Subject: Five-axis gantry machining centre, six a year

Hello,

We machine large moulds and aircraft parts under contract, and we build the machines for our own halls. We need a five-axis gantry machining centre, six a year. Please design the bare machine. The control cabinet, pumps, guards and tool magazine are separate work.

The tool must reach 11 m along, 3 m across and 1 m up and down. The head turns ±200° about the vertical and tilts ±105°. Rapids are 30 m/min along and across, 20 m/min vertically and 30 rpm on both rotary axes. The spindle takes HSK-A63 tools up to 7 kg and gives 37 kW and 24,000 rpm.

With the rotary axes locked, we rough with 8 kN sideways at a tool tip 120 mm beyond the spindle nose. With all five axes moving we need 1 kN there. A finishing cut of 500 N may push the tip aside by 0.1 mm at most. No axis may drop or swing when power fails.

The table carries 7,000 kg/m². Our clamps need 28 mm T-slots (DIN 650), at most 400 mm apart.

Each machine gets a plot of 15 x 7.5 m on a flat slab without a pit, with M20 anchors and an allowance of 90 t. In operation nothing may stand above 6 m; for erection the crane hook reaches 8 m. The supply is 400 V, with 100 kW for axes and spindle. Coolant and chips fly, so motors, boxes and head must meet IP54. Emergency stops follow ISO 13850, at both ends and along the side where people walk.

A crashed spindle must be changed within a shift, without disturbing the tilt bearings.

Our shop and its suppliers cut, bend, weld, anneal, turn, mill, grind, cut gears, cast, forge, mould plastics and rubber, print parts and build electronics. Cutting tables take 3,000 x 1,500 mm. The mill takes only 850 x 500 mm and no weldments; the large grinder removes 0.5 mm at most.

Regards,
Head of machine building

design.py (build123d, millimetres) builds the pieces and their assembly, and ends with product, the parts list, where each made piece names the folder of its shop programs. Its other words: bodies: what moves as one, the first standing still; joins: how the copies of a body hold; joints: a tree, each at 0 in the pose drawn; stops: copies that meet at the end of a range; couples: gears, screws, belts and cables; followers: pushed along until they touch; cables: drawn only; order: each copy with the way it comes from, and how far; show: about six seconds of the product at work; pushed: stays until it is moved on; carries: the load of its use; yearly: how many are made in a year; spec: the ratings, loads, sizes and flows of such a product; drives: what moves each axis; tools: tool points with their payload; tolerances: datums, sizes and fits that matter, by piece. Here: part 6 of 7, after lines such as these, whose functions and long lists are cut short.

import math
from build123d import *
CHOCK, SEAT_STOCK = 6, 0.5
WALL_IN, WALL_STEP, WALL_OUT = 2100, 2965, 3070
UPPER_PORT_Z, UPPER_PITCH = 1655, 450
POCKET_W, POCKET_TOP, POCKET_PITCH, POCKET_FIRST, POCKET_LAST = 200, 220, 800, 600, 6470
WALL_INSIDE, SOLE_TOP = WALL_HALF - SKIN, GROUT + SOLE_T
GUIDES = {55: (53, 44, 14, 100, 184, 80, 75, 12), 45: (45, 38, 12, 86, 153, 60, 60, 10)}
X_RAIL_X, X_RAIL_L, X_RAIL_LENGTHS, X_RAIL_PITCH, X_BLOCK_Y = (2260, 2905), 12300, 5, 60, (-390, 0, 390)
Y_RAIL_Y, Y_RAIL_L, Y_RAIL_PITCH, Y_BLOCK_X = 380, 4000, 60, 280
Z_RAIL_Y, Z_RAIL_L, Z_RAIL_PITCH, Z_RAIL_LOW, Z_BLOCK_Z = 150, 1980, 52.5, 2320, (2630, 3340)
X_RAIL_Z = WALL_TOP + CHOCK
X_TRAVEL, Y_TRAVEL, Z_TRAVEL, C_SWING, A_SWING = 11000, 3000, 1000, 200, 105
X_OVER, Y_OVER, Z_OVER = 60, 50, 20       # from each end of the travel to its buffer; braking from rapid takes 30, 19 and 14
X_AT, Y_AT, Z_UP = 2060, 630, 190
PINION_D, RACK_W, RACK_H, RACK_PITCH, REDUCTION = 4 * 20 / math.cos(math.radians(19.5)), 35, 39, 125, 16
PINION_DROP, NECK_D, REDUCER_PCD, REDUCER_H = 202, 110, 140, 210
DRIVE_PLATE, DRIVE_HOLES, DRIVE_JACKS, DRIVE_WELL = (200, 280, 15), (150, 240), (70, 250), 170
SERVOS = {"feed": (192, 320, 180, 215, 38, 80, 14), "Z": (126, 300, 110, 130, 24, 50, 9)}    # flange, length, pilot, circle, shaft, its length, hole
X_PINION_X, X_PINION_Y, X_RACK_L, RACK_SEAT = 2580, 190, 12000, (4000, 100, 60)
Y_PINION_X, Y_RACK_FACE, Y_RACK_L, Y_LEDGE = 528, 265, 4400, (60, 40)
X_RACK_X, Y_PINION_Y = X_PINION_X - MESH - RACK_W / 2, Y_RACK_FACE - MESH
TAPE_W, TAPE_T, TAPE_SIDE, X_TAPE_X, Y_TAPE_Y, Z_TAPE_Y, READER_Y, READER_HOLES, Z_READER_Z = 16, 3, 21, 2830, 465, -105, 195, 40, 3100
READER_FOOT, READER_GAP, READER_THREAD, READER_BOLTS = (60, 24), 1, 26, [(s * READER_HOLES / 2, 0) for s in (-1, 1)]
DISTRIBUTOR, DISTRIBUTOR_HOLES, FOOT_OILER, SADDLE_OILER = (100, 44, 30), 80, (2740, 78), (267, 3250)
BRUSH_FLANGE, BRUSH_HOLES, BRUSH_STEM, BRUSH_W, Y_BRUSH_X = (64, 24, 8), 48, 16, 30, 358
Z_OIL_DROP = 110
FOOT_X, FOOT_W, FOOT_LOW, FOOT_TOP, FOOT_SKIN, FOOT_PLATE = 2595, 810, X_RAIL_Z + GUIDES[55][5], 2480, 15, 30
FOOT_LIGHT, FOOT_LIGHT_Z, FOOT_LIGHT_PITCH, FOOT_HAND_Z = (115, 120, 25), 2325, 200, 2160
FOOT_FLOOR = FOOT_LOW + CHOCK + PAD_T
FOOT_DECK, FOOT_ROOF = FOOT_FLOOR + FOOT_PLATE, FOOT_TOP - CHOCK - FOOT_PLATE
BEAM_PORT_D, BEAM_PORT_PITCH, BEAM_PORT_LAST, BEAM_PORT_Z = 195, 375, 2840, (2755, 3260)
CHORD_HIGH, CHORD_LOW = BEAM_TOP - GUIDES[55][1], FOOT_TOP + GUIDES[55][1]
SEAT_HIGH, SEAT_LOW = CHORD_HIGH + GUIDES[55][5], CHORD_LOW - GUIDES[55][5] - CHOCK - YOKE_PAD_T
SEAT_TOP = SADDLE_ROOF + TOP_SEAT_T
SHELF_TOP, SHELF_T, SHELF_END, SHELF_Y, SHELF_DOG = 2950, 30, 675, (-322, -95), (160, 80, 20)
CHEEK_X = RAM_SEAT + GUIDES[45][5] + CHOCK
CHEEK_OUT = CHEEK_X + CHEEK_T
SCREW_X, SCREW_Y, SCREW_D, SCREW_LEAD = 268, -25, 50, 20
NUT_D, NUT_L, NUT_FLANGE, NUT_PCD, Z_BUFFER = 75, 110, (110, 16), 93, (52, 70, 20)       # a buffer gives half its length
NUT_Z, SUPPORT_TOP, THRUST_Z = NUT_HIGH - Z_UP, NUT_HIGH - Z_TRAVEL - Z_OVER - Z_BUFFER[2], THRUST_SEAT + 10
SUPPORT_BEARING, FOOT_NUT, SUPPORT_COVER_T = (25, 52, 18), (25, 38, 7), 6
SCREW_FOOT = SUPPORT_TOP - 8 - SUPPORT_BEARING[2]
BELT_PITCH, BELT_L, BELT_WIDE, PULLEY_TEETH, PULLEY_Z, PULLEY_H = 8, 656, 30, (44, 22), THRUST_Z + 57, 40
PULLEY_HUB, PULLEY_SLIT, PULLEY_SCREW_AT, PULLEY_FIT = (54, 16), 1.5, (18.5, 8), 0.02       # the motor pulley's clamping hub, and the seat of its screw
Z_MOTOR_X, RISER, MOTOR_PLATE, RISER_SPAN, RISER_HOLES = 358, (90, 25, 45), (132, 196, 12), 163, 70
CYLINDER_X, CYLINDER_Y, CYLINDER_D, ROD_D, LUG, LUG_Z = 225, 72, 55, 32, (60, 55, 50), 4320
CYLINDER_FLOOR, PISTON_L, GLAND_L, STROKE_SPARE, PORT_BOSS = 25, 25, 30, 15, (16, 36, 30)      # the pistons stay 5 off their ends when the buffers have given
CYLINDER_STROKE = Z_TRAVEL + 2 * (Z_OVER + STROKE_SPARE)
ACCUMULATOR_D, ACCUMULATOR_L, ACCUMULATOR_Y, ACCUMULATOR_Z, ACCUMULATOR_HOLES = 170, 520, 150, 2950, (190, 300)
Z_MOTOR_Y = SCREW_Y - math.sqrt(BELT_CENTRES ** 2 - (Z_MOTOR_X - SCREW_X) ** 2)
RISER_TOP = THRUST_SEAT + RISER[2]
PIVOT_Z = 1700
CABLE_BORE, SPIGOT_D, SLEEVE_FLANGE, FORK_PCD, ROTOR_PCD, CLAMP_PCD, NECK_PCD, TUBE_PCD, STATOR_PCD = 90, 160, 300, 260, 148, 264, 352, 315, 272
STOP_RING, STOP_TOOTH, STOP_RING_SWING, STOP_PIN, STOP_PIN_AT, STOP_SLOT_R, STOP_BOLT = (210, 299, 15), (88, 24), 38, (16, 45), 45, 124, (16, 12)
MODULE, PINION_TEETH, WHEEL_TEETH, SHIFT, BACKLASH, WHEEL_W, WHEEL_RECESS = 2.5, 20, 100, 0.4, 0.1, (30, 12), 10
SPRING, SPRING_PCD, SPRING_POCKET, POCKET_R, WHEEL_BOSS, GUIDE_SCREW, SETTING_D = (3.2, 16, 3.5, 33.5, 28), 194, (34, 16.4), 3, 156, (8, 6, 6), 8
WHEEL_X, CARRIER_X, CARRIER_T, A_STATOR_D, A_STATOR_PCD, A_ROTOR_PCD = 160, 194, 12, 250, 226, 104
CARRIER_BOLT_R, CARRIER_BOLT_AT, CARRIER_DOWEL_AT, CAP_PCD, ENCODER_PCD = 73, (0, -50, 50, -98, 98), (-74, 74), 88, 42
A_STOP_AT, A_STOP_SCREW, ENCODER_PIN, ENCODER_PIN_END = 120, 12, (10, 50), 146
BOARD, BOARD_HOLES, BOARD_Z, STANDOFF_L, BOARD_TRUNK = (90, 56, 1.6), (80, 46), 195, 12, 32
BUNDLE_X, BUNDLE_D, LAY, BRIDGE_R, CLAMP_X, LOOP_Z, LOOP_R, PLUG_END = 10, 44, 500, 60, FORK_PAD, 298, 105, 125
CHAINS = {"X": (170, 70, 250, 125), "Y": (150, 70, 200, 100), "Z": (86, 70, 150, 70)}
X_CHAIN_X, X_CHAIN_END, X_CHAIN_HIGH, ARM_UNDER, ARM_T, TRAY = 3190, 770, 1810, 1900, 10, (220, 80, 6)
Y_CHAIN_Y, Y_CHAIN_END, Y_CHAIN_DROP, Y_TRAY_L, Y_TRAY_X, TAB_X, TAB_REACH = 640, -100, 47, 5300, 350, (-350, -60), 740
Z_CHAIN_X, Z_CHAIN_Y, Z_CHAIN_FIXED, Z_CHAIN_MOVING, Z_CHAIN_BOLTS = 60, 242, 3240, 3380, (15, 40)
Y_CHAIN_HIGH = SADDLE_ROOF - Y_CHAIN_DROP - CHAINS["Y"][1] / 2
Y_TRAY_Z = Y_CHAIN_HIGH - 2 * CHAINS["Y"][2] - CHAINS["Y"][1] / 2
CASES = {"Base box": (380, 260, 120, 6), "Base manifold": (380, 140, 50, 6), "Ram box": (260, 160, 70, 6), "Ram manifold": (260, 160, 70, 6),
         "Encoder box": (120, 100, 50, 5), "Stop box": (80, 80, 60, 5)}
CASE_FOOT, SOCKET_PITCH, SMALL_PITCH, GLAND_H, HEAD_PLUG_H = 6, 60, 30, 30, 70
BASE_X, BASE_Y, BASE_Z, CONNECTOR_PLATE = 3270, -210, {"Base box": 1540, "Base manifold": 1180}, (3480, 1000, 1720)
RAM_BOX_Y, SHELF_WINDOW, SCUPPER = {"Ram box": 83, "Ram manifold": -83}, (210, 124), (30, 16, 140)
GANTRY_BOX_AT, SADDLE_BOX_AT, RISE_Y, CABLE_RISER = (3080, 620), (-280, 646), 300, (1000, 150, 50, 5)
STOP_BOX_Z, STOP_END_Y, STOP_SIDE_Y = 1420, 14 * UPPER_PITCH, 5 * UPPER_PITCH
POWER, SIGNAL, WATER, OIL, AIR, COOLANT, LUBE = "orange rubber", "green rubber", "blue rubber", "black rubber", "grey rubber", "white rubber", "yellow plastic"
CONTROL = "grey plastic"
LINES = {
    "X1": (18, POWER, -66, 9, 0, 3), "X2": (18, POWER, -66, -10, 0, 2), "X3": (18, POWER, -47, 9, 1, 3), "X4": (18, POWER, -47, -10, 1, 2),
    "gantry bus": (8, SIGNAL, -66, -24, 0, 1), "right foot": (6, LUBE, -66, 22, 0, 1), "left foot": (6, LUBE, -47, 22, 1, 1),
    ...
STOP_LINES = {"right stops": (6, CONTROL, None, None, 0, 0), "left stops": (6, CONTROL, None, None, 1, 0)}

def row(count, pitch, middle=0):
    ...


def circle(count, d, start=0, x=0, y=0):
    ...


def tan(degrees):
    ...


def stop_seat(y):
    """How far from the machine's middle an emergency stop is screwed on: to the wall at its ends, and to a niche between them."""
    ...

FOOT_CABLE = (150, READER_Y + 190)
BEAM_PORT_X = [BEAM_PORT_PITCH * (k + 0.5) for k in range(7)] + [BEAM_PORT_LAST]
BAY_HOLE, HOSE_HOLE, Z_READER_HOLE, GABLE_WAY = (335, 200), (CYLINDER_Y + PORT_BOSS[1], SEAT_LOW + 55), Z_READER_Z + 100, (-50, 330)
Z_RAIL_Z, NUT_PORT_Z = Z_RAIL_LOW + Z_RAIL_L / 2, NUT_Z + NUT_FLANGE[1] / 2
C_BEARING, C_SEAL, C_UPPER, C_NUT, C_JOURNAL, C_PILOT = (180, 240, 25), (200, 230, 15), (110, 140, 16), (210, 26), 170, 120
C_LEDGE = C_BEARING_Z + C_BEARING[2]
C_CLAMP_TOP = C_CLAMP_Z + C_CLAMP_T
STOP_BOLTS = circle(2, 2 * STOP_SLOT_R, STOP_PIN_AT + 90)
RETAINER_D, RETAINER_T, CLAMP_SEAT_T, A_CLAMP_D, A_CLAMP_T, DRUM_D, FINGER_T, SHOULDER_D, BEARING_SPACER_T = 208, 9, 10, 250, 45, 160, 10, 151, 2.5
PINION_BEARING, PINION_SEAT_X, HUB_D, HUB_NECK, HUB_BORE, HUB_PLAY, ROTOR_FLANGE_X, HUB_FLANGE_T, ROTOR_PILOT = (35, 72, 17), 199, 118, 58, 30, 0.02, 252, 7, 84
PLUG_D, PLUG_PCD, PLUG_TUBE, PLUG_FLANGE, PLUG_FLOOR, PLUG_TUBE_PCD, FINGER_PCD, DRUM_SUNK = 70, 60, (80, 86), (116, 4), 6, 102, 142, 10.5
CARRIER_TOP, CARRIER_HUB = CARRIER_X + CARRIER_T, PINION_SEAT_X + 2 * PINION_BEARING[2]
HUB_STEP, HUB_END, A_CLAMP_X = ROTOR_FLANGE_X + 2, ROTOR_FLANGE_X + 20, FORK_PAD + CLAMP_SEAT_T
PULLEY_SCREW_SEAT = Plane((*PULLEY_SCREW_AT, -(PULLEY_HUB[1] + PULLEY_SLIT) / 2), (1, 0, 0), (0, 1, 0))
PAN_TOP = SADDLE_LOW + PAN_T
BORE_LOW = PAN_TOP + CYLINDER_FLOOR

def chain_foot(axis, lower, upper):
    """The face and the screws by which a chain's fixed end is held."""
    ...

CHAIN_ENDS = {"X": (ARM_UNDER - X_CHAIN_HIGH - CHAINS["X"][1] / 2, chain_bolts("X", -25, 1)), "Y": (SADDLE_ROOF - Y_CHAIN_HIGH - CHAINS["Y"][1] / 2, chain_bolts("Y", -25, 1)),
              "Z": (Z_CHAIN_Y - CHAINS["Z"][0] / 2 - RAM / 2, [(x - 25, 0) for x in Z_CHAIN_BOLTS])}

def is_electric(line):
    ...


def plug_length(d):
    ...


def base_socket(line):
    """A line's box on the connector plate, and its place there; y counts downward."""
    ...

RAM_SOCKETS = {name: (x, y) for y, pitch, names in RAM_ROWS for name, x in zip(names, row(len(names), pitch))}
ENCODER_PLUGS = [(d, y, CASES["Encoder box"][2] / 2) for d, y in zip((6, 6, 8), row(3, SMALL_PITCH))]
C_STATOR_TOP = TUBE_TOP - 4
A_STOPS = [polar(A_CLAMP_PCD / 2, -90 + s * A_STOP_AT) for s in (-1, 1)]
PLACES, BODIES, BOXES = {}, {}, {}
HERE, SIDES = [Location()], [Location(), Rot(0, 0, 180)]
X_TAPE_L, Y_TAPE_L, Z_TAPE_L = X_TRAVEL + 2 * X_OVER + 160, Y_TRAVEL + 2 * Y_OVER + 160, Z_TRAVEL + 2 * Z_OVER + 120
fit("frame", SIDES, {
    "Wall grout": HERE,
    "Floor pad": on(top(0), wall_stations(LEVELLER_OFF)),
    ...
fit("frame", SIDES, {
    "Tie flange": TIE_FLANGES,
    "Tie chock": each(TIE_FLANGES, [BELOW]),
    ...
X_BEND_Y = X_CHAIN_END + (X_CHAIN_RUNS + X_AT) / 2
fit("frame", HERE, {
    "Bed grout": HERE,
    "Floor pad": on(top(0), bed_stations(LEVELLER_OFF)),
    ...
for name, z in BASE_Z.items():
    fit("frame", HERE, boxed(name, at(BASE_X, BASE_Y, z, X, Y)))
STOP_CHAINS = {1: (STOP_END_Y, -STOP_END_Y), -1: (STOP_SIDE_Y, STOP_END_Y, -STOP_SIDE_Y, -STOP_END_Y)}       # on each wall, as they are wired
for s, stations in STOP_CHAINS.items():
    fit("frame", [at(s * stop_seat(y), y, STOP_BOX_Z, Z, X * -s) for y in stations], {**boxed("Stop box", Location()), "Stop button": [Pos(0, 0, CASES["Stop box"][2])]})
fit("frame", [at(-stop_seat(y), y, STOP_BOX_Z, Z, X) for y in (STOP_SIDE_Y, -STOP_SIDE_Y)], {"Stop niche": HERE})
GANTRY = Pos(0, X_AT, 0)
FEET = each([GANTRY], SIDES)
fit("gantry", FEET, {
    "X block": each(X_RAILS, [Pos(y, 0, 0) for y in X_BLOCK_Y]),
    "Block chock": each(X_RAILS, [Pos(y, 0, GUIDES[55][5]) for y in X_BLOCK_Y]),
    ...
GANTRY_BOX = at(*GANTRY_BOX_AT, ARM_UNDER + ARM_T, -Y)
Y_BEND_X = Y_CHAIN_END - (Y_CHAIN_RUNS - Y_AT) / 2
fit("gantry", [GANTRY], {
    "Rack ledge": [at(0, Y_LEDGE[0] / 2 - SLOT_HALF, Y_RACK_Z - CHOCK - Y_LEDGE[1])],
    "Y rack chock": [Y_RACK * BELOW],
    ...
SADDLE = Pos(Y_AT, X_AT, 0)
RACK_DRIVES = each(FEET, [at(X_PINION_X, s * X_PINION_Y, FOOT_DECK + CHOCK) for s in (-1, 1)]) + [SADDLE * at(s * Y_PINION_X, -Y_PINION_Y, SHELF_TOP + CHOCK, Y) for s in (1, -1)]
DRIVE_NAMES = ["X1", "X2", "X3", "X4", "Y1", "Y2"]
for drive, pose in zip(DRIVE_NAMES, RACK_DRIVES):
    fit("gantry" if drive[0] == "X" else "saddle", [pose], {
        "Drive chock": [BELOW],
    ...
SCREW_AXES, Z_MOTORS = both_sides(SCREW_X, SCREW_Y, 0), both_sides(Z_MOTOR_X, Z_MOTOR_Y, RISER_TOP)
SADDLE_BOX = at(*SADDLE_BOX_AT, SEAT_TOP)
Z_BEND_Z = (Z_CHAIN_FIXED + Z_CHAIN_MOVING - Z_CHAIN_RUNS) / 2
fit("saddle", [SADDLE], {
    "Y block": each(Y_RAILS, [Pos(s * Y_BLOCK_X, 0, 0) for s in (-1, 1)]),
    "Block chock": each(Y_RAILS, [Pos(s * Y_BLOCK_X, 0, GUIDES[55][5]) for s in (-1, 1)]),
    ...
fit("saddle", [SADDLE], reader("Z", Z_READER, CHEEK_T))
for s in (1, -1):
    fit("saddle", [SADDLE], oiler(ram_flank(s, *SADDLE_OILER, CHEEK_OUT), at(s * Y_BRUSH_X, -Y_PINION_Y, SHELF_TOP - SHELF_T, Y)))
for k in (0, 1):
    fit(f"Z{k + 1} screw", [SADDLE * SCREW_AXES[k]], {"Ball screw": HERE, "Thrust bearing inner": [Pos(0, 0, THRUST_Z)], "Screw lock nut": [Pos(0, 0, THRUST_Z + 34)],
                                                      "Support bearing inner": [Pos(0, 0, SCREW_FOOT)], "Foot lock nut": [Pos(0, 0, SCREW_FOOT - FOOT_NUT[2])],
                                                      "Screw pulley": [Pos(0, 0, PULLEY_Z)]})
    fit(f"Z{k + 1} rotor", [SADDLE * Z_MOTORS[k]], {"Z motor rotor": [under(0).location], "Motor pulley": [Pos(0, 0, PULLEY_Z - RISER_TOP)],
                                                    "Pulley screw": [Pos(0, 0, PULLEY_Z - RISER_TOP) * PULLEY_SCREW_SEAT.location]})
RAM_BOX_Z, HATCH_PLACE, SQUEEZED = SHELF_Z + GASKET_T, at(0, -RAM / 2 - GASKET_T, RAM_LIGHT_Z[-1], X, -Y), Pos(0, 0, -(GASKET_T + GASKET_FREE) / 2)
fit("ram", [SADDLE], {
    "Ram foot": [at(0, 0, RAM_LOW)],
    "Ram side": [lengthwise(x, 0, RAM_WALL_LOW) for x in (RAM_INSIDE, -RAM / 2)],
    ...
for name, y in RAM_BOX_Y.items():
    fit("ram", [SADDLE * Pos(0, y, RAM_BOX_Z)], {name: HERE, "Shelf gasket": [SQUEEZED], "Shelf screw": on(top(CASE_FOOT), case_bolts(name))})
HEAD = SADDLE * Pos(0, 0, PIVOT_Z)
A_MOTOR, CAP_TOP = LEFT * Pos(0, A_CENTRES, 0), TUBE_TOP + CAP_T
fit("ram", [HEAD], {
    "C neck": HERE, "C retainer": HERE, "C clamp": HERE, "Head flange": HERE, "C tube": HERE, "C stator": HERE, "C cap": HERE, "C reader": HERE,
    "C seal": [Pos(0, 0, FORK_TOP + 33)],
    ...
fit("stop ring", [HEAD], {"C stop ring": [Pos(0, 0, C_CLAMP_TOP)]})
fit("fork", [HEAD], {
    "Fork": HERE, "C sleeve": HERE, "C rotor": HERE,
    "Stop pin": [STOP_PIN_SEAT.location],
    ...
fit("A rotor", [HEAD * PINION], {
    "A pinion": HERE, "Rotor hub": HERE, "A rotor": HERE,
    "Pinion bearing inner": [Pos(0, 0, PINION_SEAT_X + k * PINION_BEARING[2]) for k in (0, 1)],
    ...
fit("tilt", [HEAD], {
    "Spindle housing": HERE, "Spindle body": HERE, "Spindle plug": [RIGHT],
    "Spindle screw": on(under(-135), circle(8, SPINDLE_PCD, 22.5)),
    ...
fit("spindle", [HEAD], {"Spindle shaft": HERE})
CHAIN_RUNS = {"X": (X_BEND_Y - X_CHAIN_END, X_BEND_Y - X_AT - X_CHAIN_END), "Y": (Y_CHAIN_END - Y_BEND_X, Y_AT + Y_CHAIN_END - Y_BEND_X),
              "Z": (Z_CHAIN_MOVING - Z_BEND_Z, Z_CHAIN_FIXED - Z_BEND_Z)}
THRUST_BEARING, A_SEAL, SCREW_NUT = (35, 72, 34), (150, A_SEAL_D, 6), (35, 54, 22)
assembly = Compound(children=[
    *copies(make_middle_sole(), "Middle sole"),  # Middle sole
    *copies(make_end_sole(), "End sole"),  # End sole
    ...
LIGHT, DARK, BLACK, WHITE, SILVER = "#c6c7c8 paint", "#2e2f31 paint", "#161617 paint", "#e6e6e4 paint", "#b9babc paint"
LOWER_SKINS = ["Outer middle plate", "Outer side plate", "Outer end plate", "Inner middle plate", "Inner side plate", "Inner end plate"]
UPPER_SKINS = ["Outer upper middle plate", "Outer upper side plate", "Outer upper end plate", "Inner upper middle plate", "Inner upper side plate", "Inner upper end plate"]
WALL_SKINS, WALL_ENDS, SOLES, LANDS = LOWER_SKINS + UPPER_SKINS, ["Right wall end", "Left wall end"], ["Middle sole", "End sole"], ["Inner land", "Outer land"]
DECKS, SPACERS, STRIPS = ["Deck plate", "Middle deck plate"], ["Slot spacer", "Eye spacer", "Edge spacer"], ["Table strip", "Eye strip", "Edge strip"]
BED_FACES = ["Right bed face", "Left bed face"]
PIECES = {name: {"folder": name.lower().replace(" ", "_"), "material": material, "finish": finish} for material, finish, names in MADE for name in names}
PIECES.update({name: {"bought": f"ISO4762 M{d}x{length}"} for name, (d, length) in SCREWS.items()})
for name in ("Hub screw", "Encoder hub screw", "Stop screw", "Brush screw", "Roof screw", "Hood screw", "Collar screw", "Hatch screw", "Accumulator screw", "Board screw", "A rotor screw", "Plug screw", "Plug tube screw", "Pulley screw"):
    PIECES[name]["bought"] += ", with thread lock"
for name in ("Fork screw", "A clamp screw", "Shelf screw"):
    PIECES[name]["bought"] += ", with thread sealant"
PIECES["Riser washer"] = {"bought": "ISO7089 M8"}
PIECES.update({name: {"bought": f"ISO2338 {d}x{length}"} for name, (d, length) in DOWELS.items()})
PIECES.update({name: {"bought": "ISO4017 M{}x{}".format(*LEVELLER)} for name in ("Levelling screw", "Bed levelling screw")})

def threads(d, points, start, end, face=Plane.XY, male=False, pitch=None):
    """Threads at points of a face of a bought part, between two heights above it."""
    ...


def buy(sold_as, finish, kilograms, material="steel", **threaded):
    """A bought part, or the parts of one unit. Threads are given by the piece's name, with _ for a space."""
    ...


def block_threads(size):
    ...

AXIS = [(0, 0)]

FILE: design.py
buy("roller guide size 55, rail 12300 in five matched lengths, three blocks", "steel", {"X rail": 32, "X block": 5.3}, X_block=block_threads(55))
buy("roller guide size 55, rail 4000, two blocks", "steel", {"Y rail": 54.5, "Y block": 5.3}, Y_block=block_threads(55))
buy("roller guide size 45, rail 1980, two blocks", "steel", {"Z rail": 20, "Z block": 2.6}, Z_block=block_threads(45))
buy("helical rack and pinion set, module 4, hardened and ground, 6 x 2000, pinions of 20 teeth", "steel", {"X rack": 126, "X pinion": 1.4})
buy("helical rack and pinion set, module 4, hardened and ground, 4400, pinions of 20 teeth", "steel", {"Y rack": 46, "Y pinion": 1.4})
buy("planetary reducer 16:1, size 140, long neck, 660 Nm, 3 arcmin", SILVER, {"Reducer case": 23, "Reducer output": 7, "Reducer input": 2},
    Reducer_case=threads(12, circle(4, SERVOS["feed"][3], 45), REDUCER_H, REDUCER_H - 24) + threads(10, circle(8, REDUCER_PCD, 22.5), DRIVE_PLATE[2], DRIVE_PLATE[2] + 22))
buy("servo motor 400 V, 36 Nm, 2000 rpm, 7.5 kW, 16 A, with brake and absolute encoder", BLACK, {"Feed motor": 31, "Feed motor rotor": 13})
buy("servo motor 400 V, 15 Nm, 2000 rpm, 3.1 kW, 7 A, with brake and absolute encoder", BLACK, {"Z motor": 11.5, "Z motor rotor": 4.5})
buy("ball screw 50 x 20, ground, with preloaded flanged nut", "steel", {"Ball screw": 18, "Ball nut": 2.6},
    Ball_screw=threads(35, AXIS, THRUST_Z + 34, PULLEY_Z, male=True, pitch=1.5) + threads(25, AXIS, SCREW_FOOT, SCREW_FOOT - 9, male=True, pitch=1.5))
buy("self-locking shaft nut M25 x 1.5", "blackened steel", {"Foot lock nut": 0.033}, Foot_lock_nut=threads(25, AXIS, 0, FOOT_NUT[2], pitch=1.5))
buy("precision lock nut M35 x 1.5", "blackened steel", {"Screw lock nut": 0.22}, Screw_lock_nut=threads(35, AXIS, 0, SCREW_NUT[2], pitch=1.5))
buy("precision lock nut M180 x 3", "blackened steel", {"C lock nut": 1.9}, C_lock_nut=threads(180, AXIS, 0, C_NUT[1], pitch=3))
PIECES["C sleeve"]["threads"] = threads(180, AXIS, C_LEDGE, C_LEDGE + 30, male=True, pitch=3)
buy("timing pulley 8M-30, 44 teeth, with clamping bush 30", "blackened steel", {"Screw pulley": 2.6})
buy("timing pulley 8M-30, 22 teeth, with slit clamping hub 24 H7", "blackened steel", {"Motor pulley": 0.82},
    Motor_pulley=threads(6, AXIS, -PULLEY_SCREW_AT[1] - PULLEY_SLIT / 2, -PULLEY_HUB[0] / 2, PULLEY_SCREW_SEAT))
buy("timing belt 656-8M-30", "black rubber", {"Z belt": 0.11}, "rubber")
for name, sold_as, kg in (("Thrust bearing", "ball screw support bearing pair 35 x 72 x 34, 60 degrees", 0.6), ("Support bearing", "toroidal roller bearing C 2205, 25 x 52 x 18, axially floating", 0.17),
                          ("C bearing", "crossed roller bearing 180 x 240 x 25", 3.4), ("C upper bearing", "ball bearing 61822 C3, 110 x 140 x 16", 0.5),
                          ("A bearing", "crossed roller bearing 140 x 175 x 16", 1.0), ("Pinion bearing", "angular contact bearing 7207, 35 x 72 x 17, matched for preload", 0.28)):
    buy(sold_as, "steel", {f"{name} inner": 0.45 * kg, f"{name} outer": 0.55 * kg})
buy(f"hydraulic balance cylinder 40/32 x {CYLINDER_STROKE}, 160 bar, port G 1/2", "steel", {"Cylinder barrel": 11.4, "Cylinder rod": 7.8},
    Cylinder_barrel=threads(10, AXIS, PAN_TOP, PAN_TOP + 17), Cylinder_rod=threads(20, AXIS, LUG_Z, LUG_Z + 35, male=True))
buy("bladder accumulator 6 l, 210 bar, on its foot, with fill and relief valve", BLACK, {"Accumulator": 21})
buy("polyurethane buffer 63 x 70, stud M12", "black rubber", {"Buffer": 0.2}, "rubber", Buffer=threads(12, AXIS, 0, -24, male=True))
for name in ("Lower Z buffer", "Upper Z buffer"):
    buy("polyurethane ring buffer {} x {} x {}".format(*Z_BUFFER), "black rubber", {name: 0.04}, "rubber")
for name, kg in (("Inner rail chock", 3), ("Outer rail chock", 4.6), ("Y rail chock", 5.2), ("Y scale chock", 8.2), ("Z rail chock", 1.8), ("Z scale chock", 2.6),
                 ("X rack chock", 18.5), ("Y rack chock", 6.8), ("Block chock", 0.14), ("Z block chock", 0.095), ("Bracket chock", 0.055), ("Foot chock", 5.8),
                 ("Drive chock", 0.39), ("Tie chock", 0.36), ("Girder chock", 4), ("Eye chock", 4)):
    buy(f"steel-filled epoxy resin for machine seats, {kg} kg", "dark grey plastic", {name: kg}, "epoxy resin")
for name, kg in (("Wall grout", 235), ("Bed grout", 930)):
    buy(f"non-shrink grout for machine bases, 60 MPa, {kg} kg", "dark grey plastic", {name: kg}, "concrete")
buy("metering distributor for central lubrication, 100 x 44 x 30, to 9 outlets", "aluminium", {"Distributor": 0.35}, "aluminium")
buy("oil brush for racks, 30 x 39, on a stem with flange", "brass", {"Oil brush": 0.35}, "brass")
for axis, length in zip("XYZ", (X_TAPE_L, Y_TAPE_L, Z_TAPE_L)):
    buy(f"absolute linear encoder 5 V, self-adhesive tape {length}, read head with limit sensors", "steel", {f"{axis} scale": length / 3000, f"{axis} reader": 0.4},
        **{f"{axis}_reader": threads(8, READER_BOLTS, 0, -READER_THREAD)})
for axis, kg in (("X", 26), ("Y", 8), ("Z", 2.6)):
    face, bolts = chain_foot(axis, *CHAIN_RUNS[axis])
    buy("energy chain {} x {}, R {}, with end brackets that have brass thread inserts and cable combs".format(*CHAINS[axis]), "black plastic", {f"{axis} chain": kg, f"{axis} chain end": 0.03 if axis == "Z" else 0.3}, "PA6",
        **{f"{axis}_chain": threads(6, bolts, 0, -12 if axis == "Z" else -8, face), f"{axis}_chain_end": threads(5 if axis == "Z" else 6, CHAIN_ENDS[axis][1], 0, -min(20, CHAIN_ENDS[axis][0] - 0.2))})
    buy("limit magnet strip 60 x 10 x 3, self-adhesive", "black plastic", {f"{axis} limit magnet": 0.007})
buy("connection box 380 x 260 x 120, IP65, with 20 keyed plugs, to 630 V 160 A", DARK, {"Base box": 10}, "aluminium")
buy("hose manifold 380 x 140 x 50, with 12 keyed, drip-free couplings, to 100 bar", "aluminium", {"Base manifold": 4}, "aluminium")
buy("junction box 260 x 160 x 70, IP65, with 20 keyed plugs, to 630 V 125 A, and a bus interface for three encoders and a heat switch, 24 V", DARK, {"Ram box": 4.5}, "aluminium")
buy("hose manifold 260 x 160 x 70, with keyed, drip-free couplings, to 100 bar, split glands in its sealed floor, a drain in its side and two metering units", "aluminium", {"Ram manifold": 4}, "aluminium")
buy("bus interface for two encoders with limit sensors, in a box 120 x 100 x 50, IP65, 24 V", DARK, {"Encoder box": 0.8}, "aluminium")
buy("emergency stop button to ISO 13850, two channels, 24 V, in a box 80 x 80 x 60, IP65, with two glands", "yellow plastic", {"Stop box": 0.3, "Stop button": 0.09}, "PA6")
PIECES["Stop button"]["finish"] = "red plastic"
buy("frameless torque motor 300 x 240, water-cooled, 400 V, 800 Nm, 28 A", "steel", {"C stator": 38, "C rotor": 19},
    C_stator=threads(8, circle(8, STATOR_PCD, 22.5), C_STATOR_TOP, C_STATOR_TOP - 20))
buy("frameless torque motor 250 x 70, water-cooled, 400 V, 152 Nm, 11 A", "steel", {"A stator": 9.5, "A rotor": 4.5},
    A_stator=threads(5, circle(8, A_STATOR_PCD, 22.5), CARRIER_TOP, CARRIER_TOP + 16))
# Each clamping ring comes with a pressure switch at its oil port, which is not drawn
buy("spring-applied clamping ring 170, 4000 Nm without pressure, released by oil at 70 bar", "steel", {"C clamp": 21}, C_clamp=threads(STOP_BOLT[1], STOP_BOLTS, C_CLAMP_TOP, C_CLAMP_TOP - 22))
buy("spring-applied clamping ring 160, 4000 Nm without pressure, released by oil at 70 bar", "steel", {"A clamp": 9},
    A_clamp=threads(A_STOP_SCREW, A_STOPS, A_CLAMP_X + A_CLAMP_T, A_CLAMP_X + A_CLAMP_T - 22))
buy("shoulder screw ISO 7379, 16 x 16, M12, with thread lock", "blackened steel", {"Shoulder screw": 0.075}, Shoulder_screw=threads(STOP_BOLT[1], AXIS, 0, -18, male=True))
buy("shoulder screw 8 x 6, M6, with thread lock", "blackened steel", {"Guide screw": 0.009}, Guide_screw=threads(GUIDE_SCREW[2], AXIS, 0, -11, male=True))
buy("absolute ring encoder 110 x 150, 5 V, with read head and battery-backed turn counter", "steel", {"C encoder ring": 1.2, "C reader": 0.1})
buy("absolute angle encoder 58, blind hollow shaft 10 with central screw, 5 V", "aluminium", {"A encoder": 0.3, "A encoder hub": 0.08},
    A_encoder=threads(4, circle(3, ENCODER_PCD, -90), CARRIER_X, CARRIER_X - 12))
buy("dowel ISO 8735, 10 x 50, with thread M6", "steel", {"Encoder pin": 0.028}, Encoder_pin=threads(6, AXIS, ENCODER_PIN[1], ENCODER_PIN[1] - 12))
buy("shaft seal 200 x 230 x 15, NBR", "black rubber", {"C seal": 0.25}, "rubber")
buy("shaft seal 150 x 165 x 6, NBR", "black rubber", {"A seal": 0.04}, "rubber")
buy("motor spindle 180, HSK-A63, water-cooled, coolant through the tool, 400 V, 37 kW, 60 Nm, 24000 rpm, 80 A", "steel", {"Spindle body": 58, "Spindle shaft": 17})
buy("hybrid plug 70 for power, signals, water, coolant, oil and air, keyed, 630 V 125 A, for rack and panel mating", "aluminium", {"Spindle plug": 0.6}, "aluminium",
    Spindle_plug=threads(4, circle(4, PLUG_PCD, 45), PLUG_END, PLUG_END - 12))
buy("heavy washer DIN 7349, 13 x 30 x 6", "steel", {"Drive washer": 0.027})
buy("peelable laminated shim washer 13 x 24 x 3", "steel", {"Yoke shim": 0.0075})
buy("peelable laminated shim 60 x 24 x 10, layers of 0.05", "steel", {"Reader shim": 0.062})
buy("expansion sealing plug 7 x 8", "steel", {"Sealing plug": 0.002})
buy("cable grommet for a hole of 40", "black rubber", {"Grommet": 0.018}, "rubber")
buy("cable grommet for a hole of 60", "black rubber", {"Wide grommet": 0.028}, "rubber")
buy("shrink disc 36 x 72, 570 Nm on a shaft of 30", "steel", {"Shrink disc": 0.5})      # its rings and screws are drawn as one, tightened
buy("shaft end washer 8.5 x 35 x 3", "steel", {"Hub washer": 0.021})
buy("split cable clamp for a bundle of 44, on a foot", "black plastic", {"Bundle clamp": 0.042}, "PA6")
buy("labyrinth drain plug 8 x 12, IP55, pushed in", "black plastic", {"Drain plug": 0.0006}, "PA6")
buy("hexagon spacer M3 x 12, male and female", "brass", {"Standoff": 0.002}, "brass", Standoff=threads(3, AXIS, 0, -6, male=True) + threads(3, AXIS, STANDOFF_L, STANDOFF_L - 8))

# ---------------------------------------------------------------- joins

def all_of(*names):
    return [f"{name}-{k}" for name in names for k in range(1, len(PLACES[name]) + 1)]


def touch(a, b, seam=5):
    """Whether two copies lie against each other, along a seam of that width."""
    if a == b or a not in BOXES:
        return False
    laps = sorted(min(p[1], q[1]) - max(p[0], q[0]) for p, q in zip(BOXES[a], BOXES[b]))
    return laps[0] > -0.6 and laps[1] > seam


def seams(first, second, how="weld"):
    return [[a, b, how] for a in all_of(*first) for b in all_of(*second) if touch(a, b)]


def pairs(first, second, how):
    """Each copy of the first with the copy of the second that carries it."""
    a, b = all_of(first), all_of(second)
    return [[name, b[k * len(b) // len(a)], how] for k, name in enumerate(a)]


# MAG fillet, butt and ring welds; only the seams that carry each piece are listed. No weld joins walls, bed sections and panels to each other.
# Each weldment is stress-relieved at 600 C before it is ground or drilled; that is not among the steps
WELDS = [
    (["Bulkhead"] + LOWER_SKINS, SOLES), (UPPER_SKINS + ["Shoulder middle", "Shoulder end", "Trough"], ["Bulkhead"]), (LANDS, UPPER_SKINS), (["Land lip"], LANDS),
    (["Wall belt", "Tray bracket"], LOWER_SKINS[:3]), (WALL_ENDS, ["Outer end plate", "Inner end plate"]), (["Rack seat", "Stop block"], ["Trough"]),
    (["Tie flange", "Bed foot"], ["Cross tie"]), (["Bed girder", "Eye girder", "Bed side"], ["Cross tie", "End tie"]), (BED_FACES, ["Bed side", "Bed cap"]),
    (["Deck plate"], ["Middle deck plate"]), (SPACERS, DECKS), (STRIPS, SPACERS), (["X chain tray"], ["Tray bracket"]),
    (["Rest bracket"], UPPER_SKINS[:3]), (["Stop niche"], ["Inner upper side plate"]), (["X chain rest"], ["Rest bracket", "Rest ramp"]), (["Connector plate"], ["Outer middle plate", "Outer upper middle plate"]),
    (["Inner pad", "Outer pad", "Foot face", "Foot side", "Striker"], ["Foot floor"]), (["Foot top"], ["Foot face", "Foot side"]), (["Chain arm"], ["Foot side", "Cable riser"]),
    (["Slot end", "Beam end", "Beam web"], ["Beam sole"]), (["Chord", "Beam roof", "Y chain tray"], ["Beam web"]), (["Girder rib", "Slot web"], ["Chord"]),
    (["Chord"], ["Slot end"]), (["Rack ledge"], ["Slot web"]),
    (["Front cheek", "Rear cheek"], ["Saddle front", "Saddle back", "Top seat"]), (["Front gable", "Rear gable"], ["Top seat"]),
    (["Drive shelf", "Shelf gusset"], ["Front cheek"]), (["Shelf gusset", "Shelf dog"], ["Drive shelf"]), (["Yoke pad", "Yoke gable", "Yoke skirt"], ["Bottom seat"]),
    (["Ram side", "Ram front", "Ram back"], ["Ram foot", "Ram cap"]), (["Ram front", "Ram back", "Ram rib", "Box shelf", "Rod lug"], ["Ram side"]),
]
# The epoxy bonds to one face; the other is waxed, so that the joint comes apart again
BONDS = [
    (["Wall grout"], SOLES + ["Floor pad"]), (["Bed grout"], ["Cross tie", "End tie", "Bed foot", "Floor pad"]), (["Drive chock"], ["Foot floor", "Drive shelf"]),
    (["Inner rail chock", "Outer rail chock"], LANDS), (["X rack chock"], ["Rack seat"]), (["Y rack chock"], ["Rack ledge"]), (["Tie chock"], ["Tie flange"]),
    (["Girder chock", "Eye chock"], ["Bed girder", "Eye girder"]), (["Foot chock"], ["Foot top"]), (["Z block chock"], ["Front cheek", "Rear cheek"]),
    (["Block chock"], ["Inner pad", "Outer pad", "Top seat", "Yoke pad"]), (["Y rail chock", "Y scale chock"], ["Chord"]), (["Z rail chock", "Z scale chock", "Bracket chock"], ["Ram side"]),
    (["X scale", "X limit magnet"], ["Outer rail chock"]), (["Y scale", "Y limit magnet"], ["Y scale chock"]), (["Z scale", "Z limit magnet"], ["Z scale chock"]),
]
JOINS = [join for first, second in WELDS for join in seams(first, second)] + [join for first, second in BONDS for join in seams(first, second, "glue")]
JOINS += seams(["Grommet", "Wide grommet"], ["Foot floor", "Rear cheek", "Top seat"], "press") + seams(["Bracket dowel"], ["Ram side"], "press") + seams(["Table dowel"], ["Eye spacer"], "press")
JOINS += [[pinion, shaft, "press"] for pinion, shaft in zip(all_of("X pinion", "Y pinion"), all_of("Reducer output"))]
for first, second, how in (("Feed motor rotor", "Reducer input", "press"), ("Screw pulley", "Ball screw", "press"), ("Motor pulley", "Z motor rotor", "clamp"),
                           ("C upper bearing outer", "C cap", "press"),
                           ("Support bearing inner", "Ball screw", "press"), ("Lower Z buffer", "Support housing", "glue"), ("Upper Z buffer", "Thrust housing", "glue"),
                           ("Foot dowel", "Foot top", "press"), ("Head dowel", "Head flange", "press"), ("Carrier dowel", "Fork", "press"), ("Sealing plug", "Fork", "press"),
                           ("C seal", "C neck", "press"), ("A seal", "Fork", "press"), ("C upper bearing inner", "C sleeve", "press"), ("C encoder ring", "C sleeve", "press"),
                           ("Encoder pin", "Spindle housing", "press"), ("C cap dowel", "C tube", "press"), ("Stop pin", "C sleeve", "press"), ("Drain plug", "Fork", "press"),
                           ("Shrink disc", "Rotor hub", "press")):
    JOINS += pairs(first, second, how)

# ---------------------------------------------------------------- axes and drives

PIVOT = [Y_AT, X_AT, PIVOT_Z]


def hinge(name, parent, place, **more):
    """A body that turns about the z axis of a place."""
    return {"name": name, "type": "hinge", "on": parent, "moves": name, "at": list(place.position), "axis": list(place.z_axis.direction), **more}


# A slide's range runs from buffer to buffer: its travel, and the overtravel at each end
X_ENDS, Y_ENDS, Z_ENDS = row(2, X_TRAVEL + 2 * X_OVER, -X_AT), row(2, Y_TRAVEL + 2 * Y_OVER, -Y_AT), row(2, Z_TRAVEL + 2 * Z_OVER, Z_UP - Z_TRAVEL / 2)
JOINTS = [
    {"name": "X", "type": "slide", "on": "frame", "moves": "gantry", "at": [0, X_AT, FOOT_LOW], "axis": [0, 1, 0], "range": X_ENDS},
    {"name": "Y", "type": "slide", "on": "gantry", "moves": "saddle", "at": [Y_AT, X_AT, SEAT_HIGH], "axis": [1, 0, 0], "range": Y_ENDS},
    {"name": "Z", "type": "slide", "on": "saddle", "moves": "ram", "at": [Y_AT, X_AT, sum(Z_BLOCK_Z) / 2], "axis": [0, 0, 1], "range": Z_ENDS},
    {"name": "C", "type": "hinge", "on": "ram", "moves": "fork", "at": PIVOT, "axis": [0, 0, 1], "range": [-C_SWING, C_SWING]},
    {"name": "A", "type": "hinge", "on": "fork", "moves": "tilt", "at": PIVOT, "axis": [1, 0, 0], "range": [-A_SWING, A_SWING]},
    hinge("spindle", "tilt", HEAD),
    hinge("stop ring", "ram", HEAD * Pos(0, 0, C_CLAMP_TOP), range=[-STOP_RING_SWING, STOP_RING_SWING]),
    {**hinge("A rotor", "fork", HEAD * A_MOTOR * Pos(0, 0, PINION_SEAT_X)), "axis": [1, 0, 0]},
]

COUPLES = [{"follows": "A rotor", "drive": "A", "ratio": -WHEEL_TEETH / PINION_TEETH, "between": ["A pinion-1", "Inner wheel-1"]}]
for k, (drive, pose) in enumerate(zip(DRIVE_NAMES, RACK_DRIVES), 1):
    axis, parent, rack = drive[0], "gantry" if k < 5 else "saddle", f"{drive[0]} rack-{2 if k in (3, 4) else 1}"
    JOINTS += [hinge(f"{drive} pinion", parent, pose), hinge(f"{drive} rotor", parent, pose * Pos(0, 0, REDUCER_H))]
    COUPLES += [{"follows": f"{drive} pinion", "drive": axis, "ratio": (1 if k < 3 else -1) * 360 / (math.pi * PINION_D), "between": [f"{axis} pinion-{drive[1]}", rack], "unit": True},
                {"follows": f"{drive} rotor", "drive": f"{drive} pinion", "ratio": REDUCTION, "between": [f"Reducer input-{k}", f"Reducer output-{k}"], "unit": True}]
for k in (1, 2):
    JOINTS += [hinge(f"Z{k} screw", "saddle", SADDLE * SCREW_AXES[k - 1] * Pos(0, 0, THRUST_Z)), hinge(f"Z{k} rotor", "saddle", SADDLE * Z_MOTORS[k - 1])]
    COUPLES += [{"follows": f"Z{k} screw", "drive": "Z", "ratio": -360 / SCREW_LEAD, "between": [f"Ball screw-{k}", f"Ball nut-{k}"], "unit": True},
                {"follows": f"Z{k} rotor", "drive": f"Z{k} screw", "between": [f"Motor pulley-{k}", f"Screw pulley-{k}"], "belt": f"Z belt-{k}"}]
STOPS = [{"joint": joint, "at": end, "between": pair} for joint, ends, *meeting in (
    ("X", X_ENDS, ["Striker-1", "Buffer-1"], ["Striker-2", "Buffer-2"]), ("Y", Y_ENDS, ["Shelf dog-2", "Buffer-5"], ["Shelf dog-1", "Buffer-6"]),
    ("Z", Z_ENDS, ["Ball nut-1", "Lower Z buffer-1"], ["Ball nut-1", "Upper Z buffer-1"]),
    ("stop ring", row(2, 2 * STOP_RING_SWING), ["C stop ring-1", "Shoulder screw-1"], ["C stop ring-1", "Shoulder screw-2"])) for end, pair in zip(ends, meeting)]

FEED_TORQUE, Z_TORQUE, REDUCER_LIMIT, EFFICIENCY = 36, 15, 660, 0.9        # N m; the motors' at 2000 rpm
RACK_FORCE, RACK_PEAK = (round(torque / (PINION_D / 2000), -2) for torque in (FEED_TORQUE * REDUCTION * EFFICIENCY, REDUCER_LIMIT))
SCREW_FORCE = round(Z_TORQUE * 2 * EFFICIENCY * 2 * math.pi / (SCREW_LEAD / 1000), -2)
# At 48 bar the two balance cylinders carry the ram's 12.1 kN; the Z motors and their brakes hold it without them too.
# "by" names one motor of X's four and of Y's and Z's two, and the ratings are their sums; the brakes of C and A are the clamping rings
# A cut of 8 kN makes 2240 N m at the nose and 3200 at the tip of a tool of 120; the clamps hold 4000. Cuts with a clamp open stay under the motors' ratings.
DRIVES = [
    {"joint": "X", "by": ["Feed motor-1", "Feed motor rotor-1"], "rated": 4 * RACK_FORCE, "peak": 4 * RACK_PEAK, "speed": 500, "brake": True},
    {"joint": "Y", "by": ["Feed motor-5", "Feed motor rotor-5"], "rated": 2 * RACK_FORCE, "peak": 2 * RACK_PEAK, "speed": 500, "brake": True},
    {"joint": "Z", "by": ["Z motor-1", "Z motor rotor-1"], "rated": 2 * SCREW_FORCE, "peak": 4 * SCREW_FORCE, "speed": 333, "brake": True},
    {"joint": "C", "by": ["C stator-1", "C rotor-1"], "rated": 800, "peak": 1400, "speed": 180, "brake": True},
    {"joint": "A", "by": ["A stator-1", "A rotor-1"], "rated": 740, "peak": 1200, "speed": 180, "brake": True},
    {"joint": "spindle", "by": ["Spindle body-1", "Spindle shaft-1"], "rated": 60, "peak": 73, "speed": 24000 * 6},
]

# ---------------------------------------------------------------- cables and hoses

def cable(d, finish, *legs):
    """A run through the corners of its legs, (body, pose, corners), each rounded to more than three diameters, or to its fourth number."""
    stations = [(body, (pose * Pos(*p[:3])).position, (*p, 3.2 * d)[3]) for body, pose, points in legs for k, p in enumerate(points) if p not in points[:k]]
    ways = [(b[1] - a[1]).normalized() for a, b in zip(stations, stations[1:])]
    through = [(*stations[0][:2], ways[0])]
    for (body, corner, bend), before, after in zip(stations[1:], ways, ways[1:]):
        reach = bend * tan(before.get_angle(after) / 2)
        through += [(body, corner - before * reach, before)] if (corner - before * reach - through[-1][1]).length > 1 else []
        through += [(body, corner + after * reach, after)] if reach > 0.5 else []
    through += [(*stations[-1][:2], ways[-1])] if (stations[-1][1] - through[-1][1]).length > 1 else []
    return {"d": d, "finish": finish, "through": [[body, [round(v, 2) for v in p], [round(v, 4) for v in way]] for body, p, way in through]}


X_LOW, Y_LOW, Y_LANE = X_CHAIN_HIGH - 2 * CHAINS["X"][2], Y_CHAIN_HIGH - 2 * CHAINS["Y"][2], Y_CHAIN_Y - 10
HOOD_WAY, MOTOR_END, FAN_R, RISER_R, SADDLE_R = SEAT_TOP + 63, CHOCK + REDUCER_H + SERVOS["feed"][1], 70, 100, 95


def from_the_base(name, *onward):
    """A line runs unbroken from its plug: it fans in by two steps, and goes through the X chain to the foot of the riser. No power cable is bent tighter than 8.9 diameters in a chain."""
    d, finish, across, out, *_ = line = LINES[name]
    box, *socket = base_socket(line)
    x, r, low, high = X_CHAIN_X + across, CHAINS["X"][2] + out, X_LOW - out, X_CHAIN_HIGH + out
    lift = 110 if is_electric(line) else -70
    parted = X_CHAIN_X + 1.6 * across, 450, X_LOW - 1.6 * out + lift
    return cable(d, finish, ("frame", PLACES[box][0], [(*socket, CASES[box][2] + plug_length(d)), (*socket, 260, FAN_R)]),
                 ("frame", HERE[0], [(*parted, FAN_R), (x, X_CHAIN_END - 70 - out * lift / 500, low, FAN_R), (x, X_BEND_Y + r, low, r)]),
                 ("gantry", GANTRY, [(x, X_BEND_Y + r - X_AT, high, r), (x, RISE_Y + out, high, RISER_R - out)]), *onward)


def up_the_riser(name, z, onward, *legs):
    _, _, across, out, *_ = LINES[name]
    return from_the_base(name, ("gantry", GANTRY, [(X_CHAIN_X + across, RISE_Y + out, *z)] + onward), *legs)


def over_the_beam(name, rise, onward, *legs):
    """On through the Y chain; past its end the line rises at x = rise."""
    _, _, across, out, *_ = LINES[name]
    y, r, low, high = Y_LANE + across, CHAINS["Y"][2] + out, Y_LOW - out, Y_CHAIN_HIGH + out
    return up_the_riser(name, (low, RISER_R - out), [(X_CHAIN_X + across, y, low, 130 + across), (Y_BEND_X - r, y, low, r)],
                        ("saddle", SADDLE, [(Y_BEND_X - r - Y_AT, y, high, r), (rise[0], y, high, *rise[1:])] + onward), *legs)


def into_the_ram(name):
    """On through the rear gable and the Z chain, in at a window of the ram, and fanned out to its plug."""
    d, _, across, out, *_ = LINES[name]
    r, bend, y, drop = CHAINS["Z"][2] - out, SADDLE_R + across, Z_CHAIN_Y - across, Z_CHAIN_Y - 2 * SADDLE_R + across
    fixed, moving, turn, tip = Z_CHAIN_X + r, Z_CHAIN_X - r, SADDLE_R - across, RAM_BOX_Z + CASES["Ram box"][2]
    return over_the_beam(name, (fixed, HOOD_WAY - SADDLE_R - Y_CHAIN_HIGH - out),
                         [(fixed, Y_LANE + across, HOOD_WAY + across, bend), (fixed, y, HOOD_WAY + across, bend), (fixed, y, Z_BEND_Z - r, r)],
                         ("ram", SADDLE, [(moving, y, Z_BEND_Z - r, r), (moving, y, Z_CHAIN_MOVING + turn, turn), (moving, drop, Z_CHAIN_MOVING + turn, turn), (moving, drop, Z_CHAIN_MOVING - 40, FAN_R),
                                          (*RAM_SOCKETS[name], tip + 120, FAN_R), (*RAM_SOCKETS[name], tip + plug_length(d))]))


def encoder_plug(box, k, away=0):
    """The tip of a plug of an encoder box, or a point so far before it."""
    d, y, z = ENCODER_PLUGS[k]
    return tuple((box * Pos(CASES["Encoder box"][0] / 2 + plug_length(d) + away, y, z)).position)


CABLES = [into_the_ram(name) for name in RAM_SOCKETS]

# On the gantry: the four X motors, the two X read heads, and oil to the distributor under each foot
PORT_Z, TRAY_WAY, X_MOTOR_END, READER_Z, ARM_WAY = BEAM_PORT_Z[0], Y_TRAY_Z + 25, FOOT_DECK + MOTOR_END, X_RAIL_Z + 18, ARM_UNDER + 110
FOOT_HOLE = (FOOT_X + FOOT_CABLE[0], FOOT_CABLE[1])


def to_x_motor(side, end, z):
    return [(side * X_PINION_X, end * X_PINION_Y, z), (side * X_PINION_X, end * X_PINION_Y, X_MOTOR_END)]


def along_the_tray(name, y, onward):
    """Beside the Y chain, to the left foot."""
    _, _, across, out, *_ = LINES[name]
    return up_the_riser(name, (TRAY_WAY - out, RISER_R - out), [(X_CHAIN_X + across, y, TRAY_WAY - out), (onward[0][0], y, TRAY_WAY - out)] + onward)


def down_the_foot(side, off, z, last):
    x, y = FOOT_HOLE[0] + off, FOOT_HOLE[1]
    way = [(x, y, FOOT_LIGHT_Z - off)] if side > 0 else [(BEAM_PORT_LAST + off, -540 - off, PORT_Z), (BEAM_PORT_LAST + off, -300, PORT_Z), (x, 280, PORT_Z), (x, 280, 2320), (x, y, 2200)]
    return [(side * a, side * b, c) for a, b, c in way + [(x, y, z)] + [(x + dx, to, z) for dx, to in last]]


TO_READER, TO_OILER = (0, READER_Z, [(0, READER_Y), (X_TAPE_X - 12 - FOOT_HOLE[0], READER_Y)]), (10, FOOT_FLOOR - 15, [(0, FOOT_OILER[1] + DISTRIBUTOR[0] / 2)])
CABLES += [up_the_riser("X1", (PORT_Z + 15,), [(BEAM_PORT_LAST, RISE_Y, PORT_Z + 15), (BEAM_PORT_LAST, -X_PINION_Y, PORT_Z + 15)] + to_x_motor(1, -1, PORT_Z + 15)),
           up_the_riser("X2", (PORT_Z - 20,), [(BEAM_PORT_LAST, RISE_Y, PORT_Z - 20), (2720, X_PINION_Y, PORT_Z - 20)] + to_x_motor(1, 1, PORT_Z - 20)),
           up_the_riser("right foot", (FOOT_LIGHT_Z - 10,), [(X_CHAIN_X - 66, FOOT_HOLE[1], FOOT_LIGHT_Z - 10)] + down_the_foot(1, *TO_OILER)),
           along_the_tray("left foot", 550, down_the_foot(-1, *TO_OILER))]
for name, s in (("X3", 1), ("X4", -1)):
    port, z = 12 * s - BEAM_PORT_X[-2], PORT_Z - 12 * s
    CABLES.append(along_the_tray(name, 526, [(port, 526, z), (port, s * X_PINION_Y, z)] + to_x_motor(-1, s, z)))
RIGHT_PLUG, LEFT_PLUG, BUS_PLUG = (encoder_plug(GANTRY_BOX, k, away) for k, away in enumerate((90, 40, 60)))
CABLES += [up_the_riser("gantry bus", (ARM_WAY,), [(GANTRY_BOX_AT[0] - 10, RISE_Y - 24, ARM_WAY), (GANTRY_BOX_AT[0] - 10, 370, ARM_WAY), BUS_PLUG, encoder_plug(GANTRY_BOX, 2)]),
           cable(6, SIGNAL, ("gantry", GANTRY, [encoder_plug(GANTRY_BOX, 0), RIGHT_PLUG, (*RIGHT_PLUG[:2], FOOT_LIGHT_Z)] + down_the_foot(1, *TO_READER))),
           cable(6, SIGNAL, ("gantry", GANTRY, [encoder_plug(GANTRY_BOX, 1), LEFT_PLUG, (*LEFT_PLUG[:2], Y_TRAY_Z + 3), (LEFT_PLUG[0], 540, Y_TRAY_Z + 3), (-BEAM_PORT_LAST, 540, Y_TRAY_Z + 3)]
                             + down_the_foot(-1, *TO_READER)))]


def stop_gland(side, y, z):
    """From inside the wall, out at the port above an emergency stop and down to its gland; a sunk one is reached within the wall."""
    x = stop_seat(y) - CASES["Stop box"][2] / 2
    return [(side * (WALL_IN + 40), y, z), (side * x, y, z), (side * x, y, STOP_BOX_Z + CASES["Stop box"][0] / 2 + GLAND_H)]


# The emergency stops of each wall lie in series. Their cables run inside the walls, and the left wall's crosses under the bed
STOP_WAY, FLOOR_WAY, STOP_ROW = (UPPER_PORT_Z - 65, UPPER_PORT_Z - 35), SOLE_TOP + 6, BASE_Z["Base box"] + 1.5 * SOCKET_PITCH
for (s, stations), line, port in zip(STOP_CHAINS.items(), STOP_LINES.values(), (0, UPPER_PITCH)):
    x, inside = BASE_X + base_socket(line)[1], WALL_IN + 40
    across = [(inside, port, STOP_WAY[0])] if s > 0 else [(WALL_IN + 150, port, STOP_ROW), (WALL_IN + 150, POCKET_FIRST, FLOOR_WAY), (-inside, POCKET_FIRST, FLOOR_WAY), (-inside, POCKET_FIRST, STOP_WAY[0])]
    CABLES.append(cable(6, CONTROL, ("frame", HERE[0], [(x, BASE_Y + CASES["Base box"][2] + plug_length(6), STOP_ROW), (x, port, STOP_ROW)] + across + stop_gland(s, stations[0] - SMALL_PITCH / 2, STOP_WAY[0]))))
    for here, there in zip(stations, stations[1:]):
        z = STOP_WAY[here * there < 0]
        CABLES.append(cable(6, CONTROL, ("frame", HERE[0], stop_gland(s, here + math.copysign(SMALL_PITCH / 2, here), z)[::-1] + stop_gland(s, there - math.copysign(SMALL_PITCH / 2, there), z))))

# Oil from a foot's distributor to the wipers of its six blocks, and to its brush
WIPER, WIPER_SIDE, WIPER_HIGH, OILER_UNDER = GUIDES[55][4] / 2 - 14, GUIDES[55][3] / 2 - 2, 60, FOOT_FLOOR - DISTRIBUTOR[2]
for pose in FEET:
    for side, rail in zip((-1, 1), X_RAIL_X):
        x, z = FOOT_OILER[0] + 12 * side, X_RAIL_Z + WIPER_HIGH
        for start, y in zip(row(3, 20, FOOT_OILER[1]), (X_BLOCK_Y[0] + WIPER, X_BLOCK_Y[1] + WIPER, X_BLOCK_Y[2] - WIPER)):
            CABLES.append(cable(4, LUBE, ("gantry", pose, [(x, start, OILER_UNDER), (x, start, z), (x, y, z), (rail - side * WIPER_SIDE, y, z)])))
    CABLES.append(cable(4, LUBE, ("gantry", pose, [(FOOT_OILER[0], 60, OILER_UNDER), (FOOT_OILER[0], 60, 1980), (FOOT_OILER[0], 0, 1980), (X_PINION_X + BRUSH_STEM / 2, 0, 1980)])))


def on_saddle(d, finish, side, points, body="saddle"):
    return cable(d, finish, (body, SADDLE, [(side * x, y, z) for x, y, z in points]))


def to_y_block(side, z):
    return [(Y_BLOCK_X + WIPER, side * 300, z), (Y_BLOCK_X + WIPER, side * (Y_RAIL_Y - WIPER_SIDE), z)]


def to_z_block(x, side, z):
    """Through the cheek under the block, and up into its lower end."""
    y, inside = side * Z_RAIL_Y, CHEEK_X - 21
    return [(x, y, z - Z_OIL_DROP), (inside, y, z - Z_OIL_DROP), (inside, y, z - GUIDES[45][4] / 2)]


def through_the_gable(name, side, rise, z, onward):
    """From the Y chain to the side of the saddle that x counts toward."""
    return over_the_beam(name, (rise,), [(rise, Y_LANE + LINES[name][2], z), (rise, 380, z)] + [(side * p[0], p[1], p[2] if p[2:] else z) for p in onward])


# On the saddle: the Y and Z motors, the hoses (bore 13, 3 m/s at rapid) from the accumulators to the balance cylinders, and oil to blocks, brushes and ball nuts
BAY_X, BAY_Y, OILER_OUT, Y_WIPER_HIGH, Y_WIPER_LOW = *BAY_HOLE, CHEEK_OUT + DISTRIBUTOR[2], CHORD_HIGH + WIPER_HIGH, CHORD_LOW - WIPER_HIGH
OIL_LINES = [(281, 3285, 358, to_y_block(1, Y_WIPER_HIGH)), (281, 3215, 358, to_y_block(1, Y_WIPER_LOW)),        # outlet, its lane, and the way on
             (253, 3290, 380, [(380, -300, 3290)] + to_y_block(-1, Y_WIPER_HIGH)), (281, 3230, 372, [(372, 281, 2430), (358, -265, 2430)] + to_y_block(-1, Y_WIPER_LOW)),
             (253, 3255, 340, to_z_block(340, 1, Z_BLOCK_Z[1])), (253, 3270, 340, to_z_block(340, -1, Z_BLOCK_Z[1])),
             (253, 3215, 340, [(340, 253, Z_BLOCK_Z[0] - Z_OIL_DROP)] + to_z_block(340, 1, Z_BLOCK_Z[0])), (253, 3230, 346, [(346, 253, 2505)] + to_z_block(346, -1, Z_BLOCK_Z[0])),
             (253, 3243, 352, [(352, 253, 2640), (352, -170, 2640), (352, -170, 2850), (Y_BRUSH_X, BRUSH_STEM / 2 - Y_PINION_Y, 2850)])]
for s, (y_motor, z_motor, oil), rises in ((1, ("Y1", "Z1", "right cheek"), (305, 322, 275)), (-1, ("Y2", "Z2", "left cheek"), (-10, 15, 45))):
    port, foot, hole = CHEEK_OUT + ACCUMULATOR_D / 2 + 4, CYLINDER_X + PORT_BOSS[0], (HOSE_HOLE[0], HOSE_HOLE[1] + 6)
    end, lane = CASES["Ram manifold"][0] / 2, (RAM_BOX_Y["Ram manifold"], RAM_BOX_Z + 35)
    CABLES += [through_the_gable(y_motor, s, rises[0], HOOD_WAY + 21, [(BAY_X, BAY_Y - 12), (BAY_X, BAY_Y - 12, 3400), (Y_PINION_X, BAY_Y - 12, 3400), (Y_PINION_X, 60, 3560),
                                                                       (Y_PINION_X, -Y_PINION_Y, 3560), (Y_PINION_X, -Y_PINION_Y, SHELF_TOP + MOTOR_END)]),
               through_the_gable(z_motor, s, rises[1], HOOD_WAY - 21, [(BAY_X + 4, BAY_Y + 14), (BAY_X + 4, BAY_Y + 14, 3340), (Z_MOTOR_X, 60, 3240), (Z_MOTOR_X, Z_MOTOR_Y, 3240),
                                                                       (Z_MOTOR_X, Z_MOTOR_Y, RISER_TOP - SERVOS["Z"][1])]),
               through_the_gable(oil, s, rises[2], HOOD_WAY - 39, [(BAY_X - 17, BAY_Y + 10), (BAY_X - 17, BAY_Y + 10, 3480), (OILER_OUT - 15, SADDLE_OILER[0], 3380),
                                                                   (OILER_OUT - 15, SADDLE_OILER[0], SADDLE_OILER[1] + DISTRIBUTOR[0] / 2)]),
               on_saddle(20, OIL, s, [(port, ACCUMULATOR_Y, ACCUMULATOR_Z - ACCUMULATOR_L / 2 - 25), (port, ACCUMULATOR_Y, 2620), (port, hole[0], 2565), (port, *hole), (foot, *hole),
                                      (foot, hole[0], BORE_LOW)]),
               on_saddle(4, LUBE, s, [(end, *lane), (end + 20, *lane), (end + 20, SCREW_Y, NUT_PORT_Z), (SCREW_X - NUT_FLANGE[0] / 2, SCREW_Y, NUT_PORT_Z)], "ram")]
    CABLES += [on_saddle(4, LUBE, s, [(OILER_OUT, y, z), (lane, y, z)] + onward) for y, z, lane, onward in OIL_LINES]
# The Y and Z read heads, and their bus
Z_PLUG, Y_PLUG, BUS_PLUG = (encoder_plug(SADDLE_BOX, k, away) for k, away in enumerate((50, 135, 132)))
UNDER_LINES, READER_WAY = SEAT_TOP + 8, SEAT_HIGH - 16
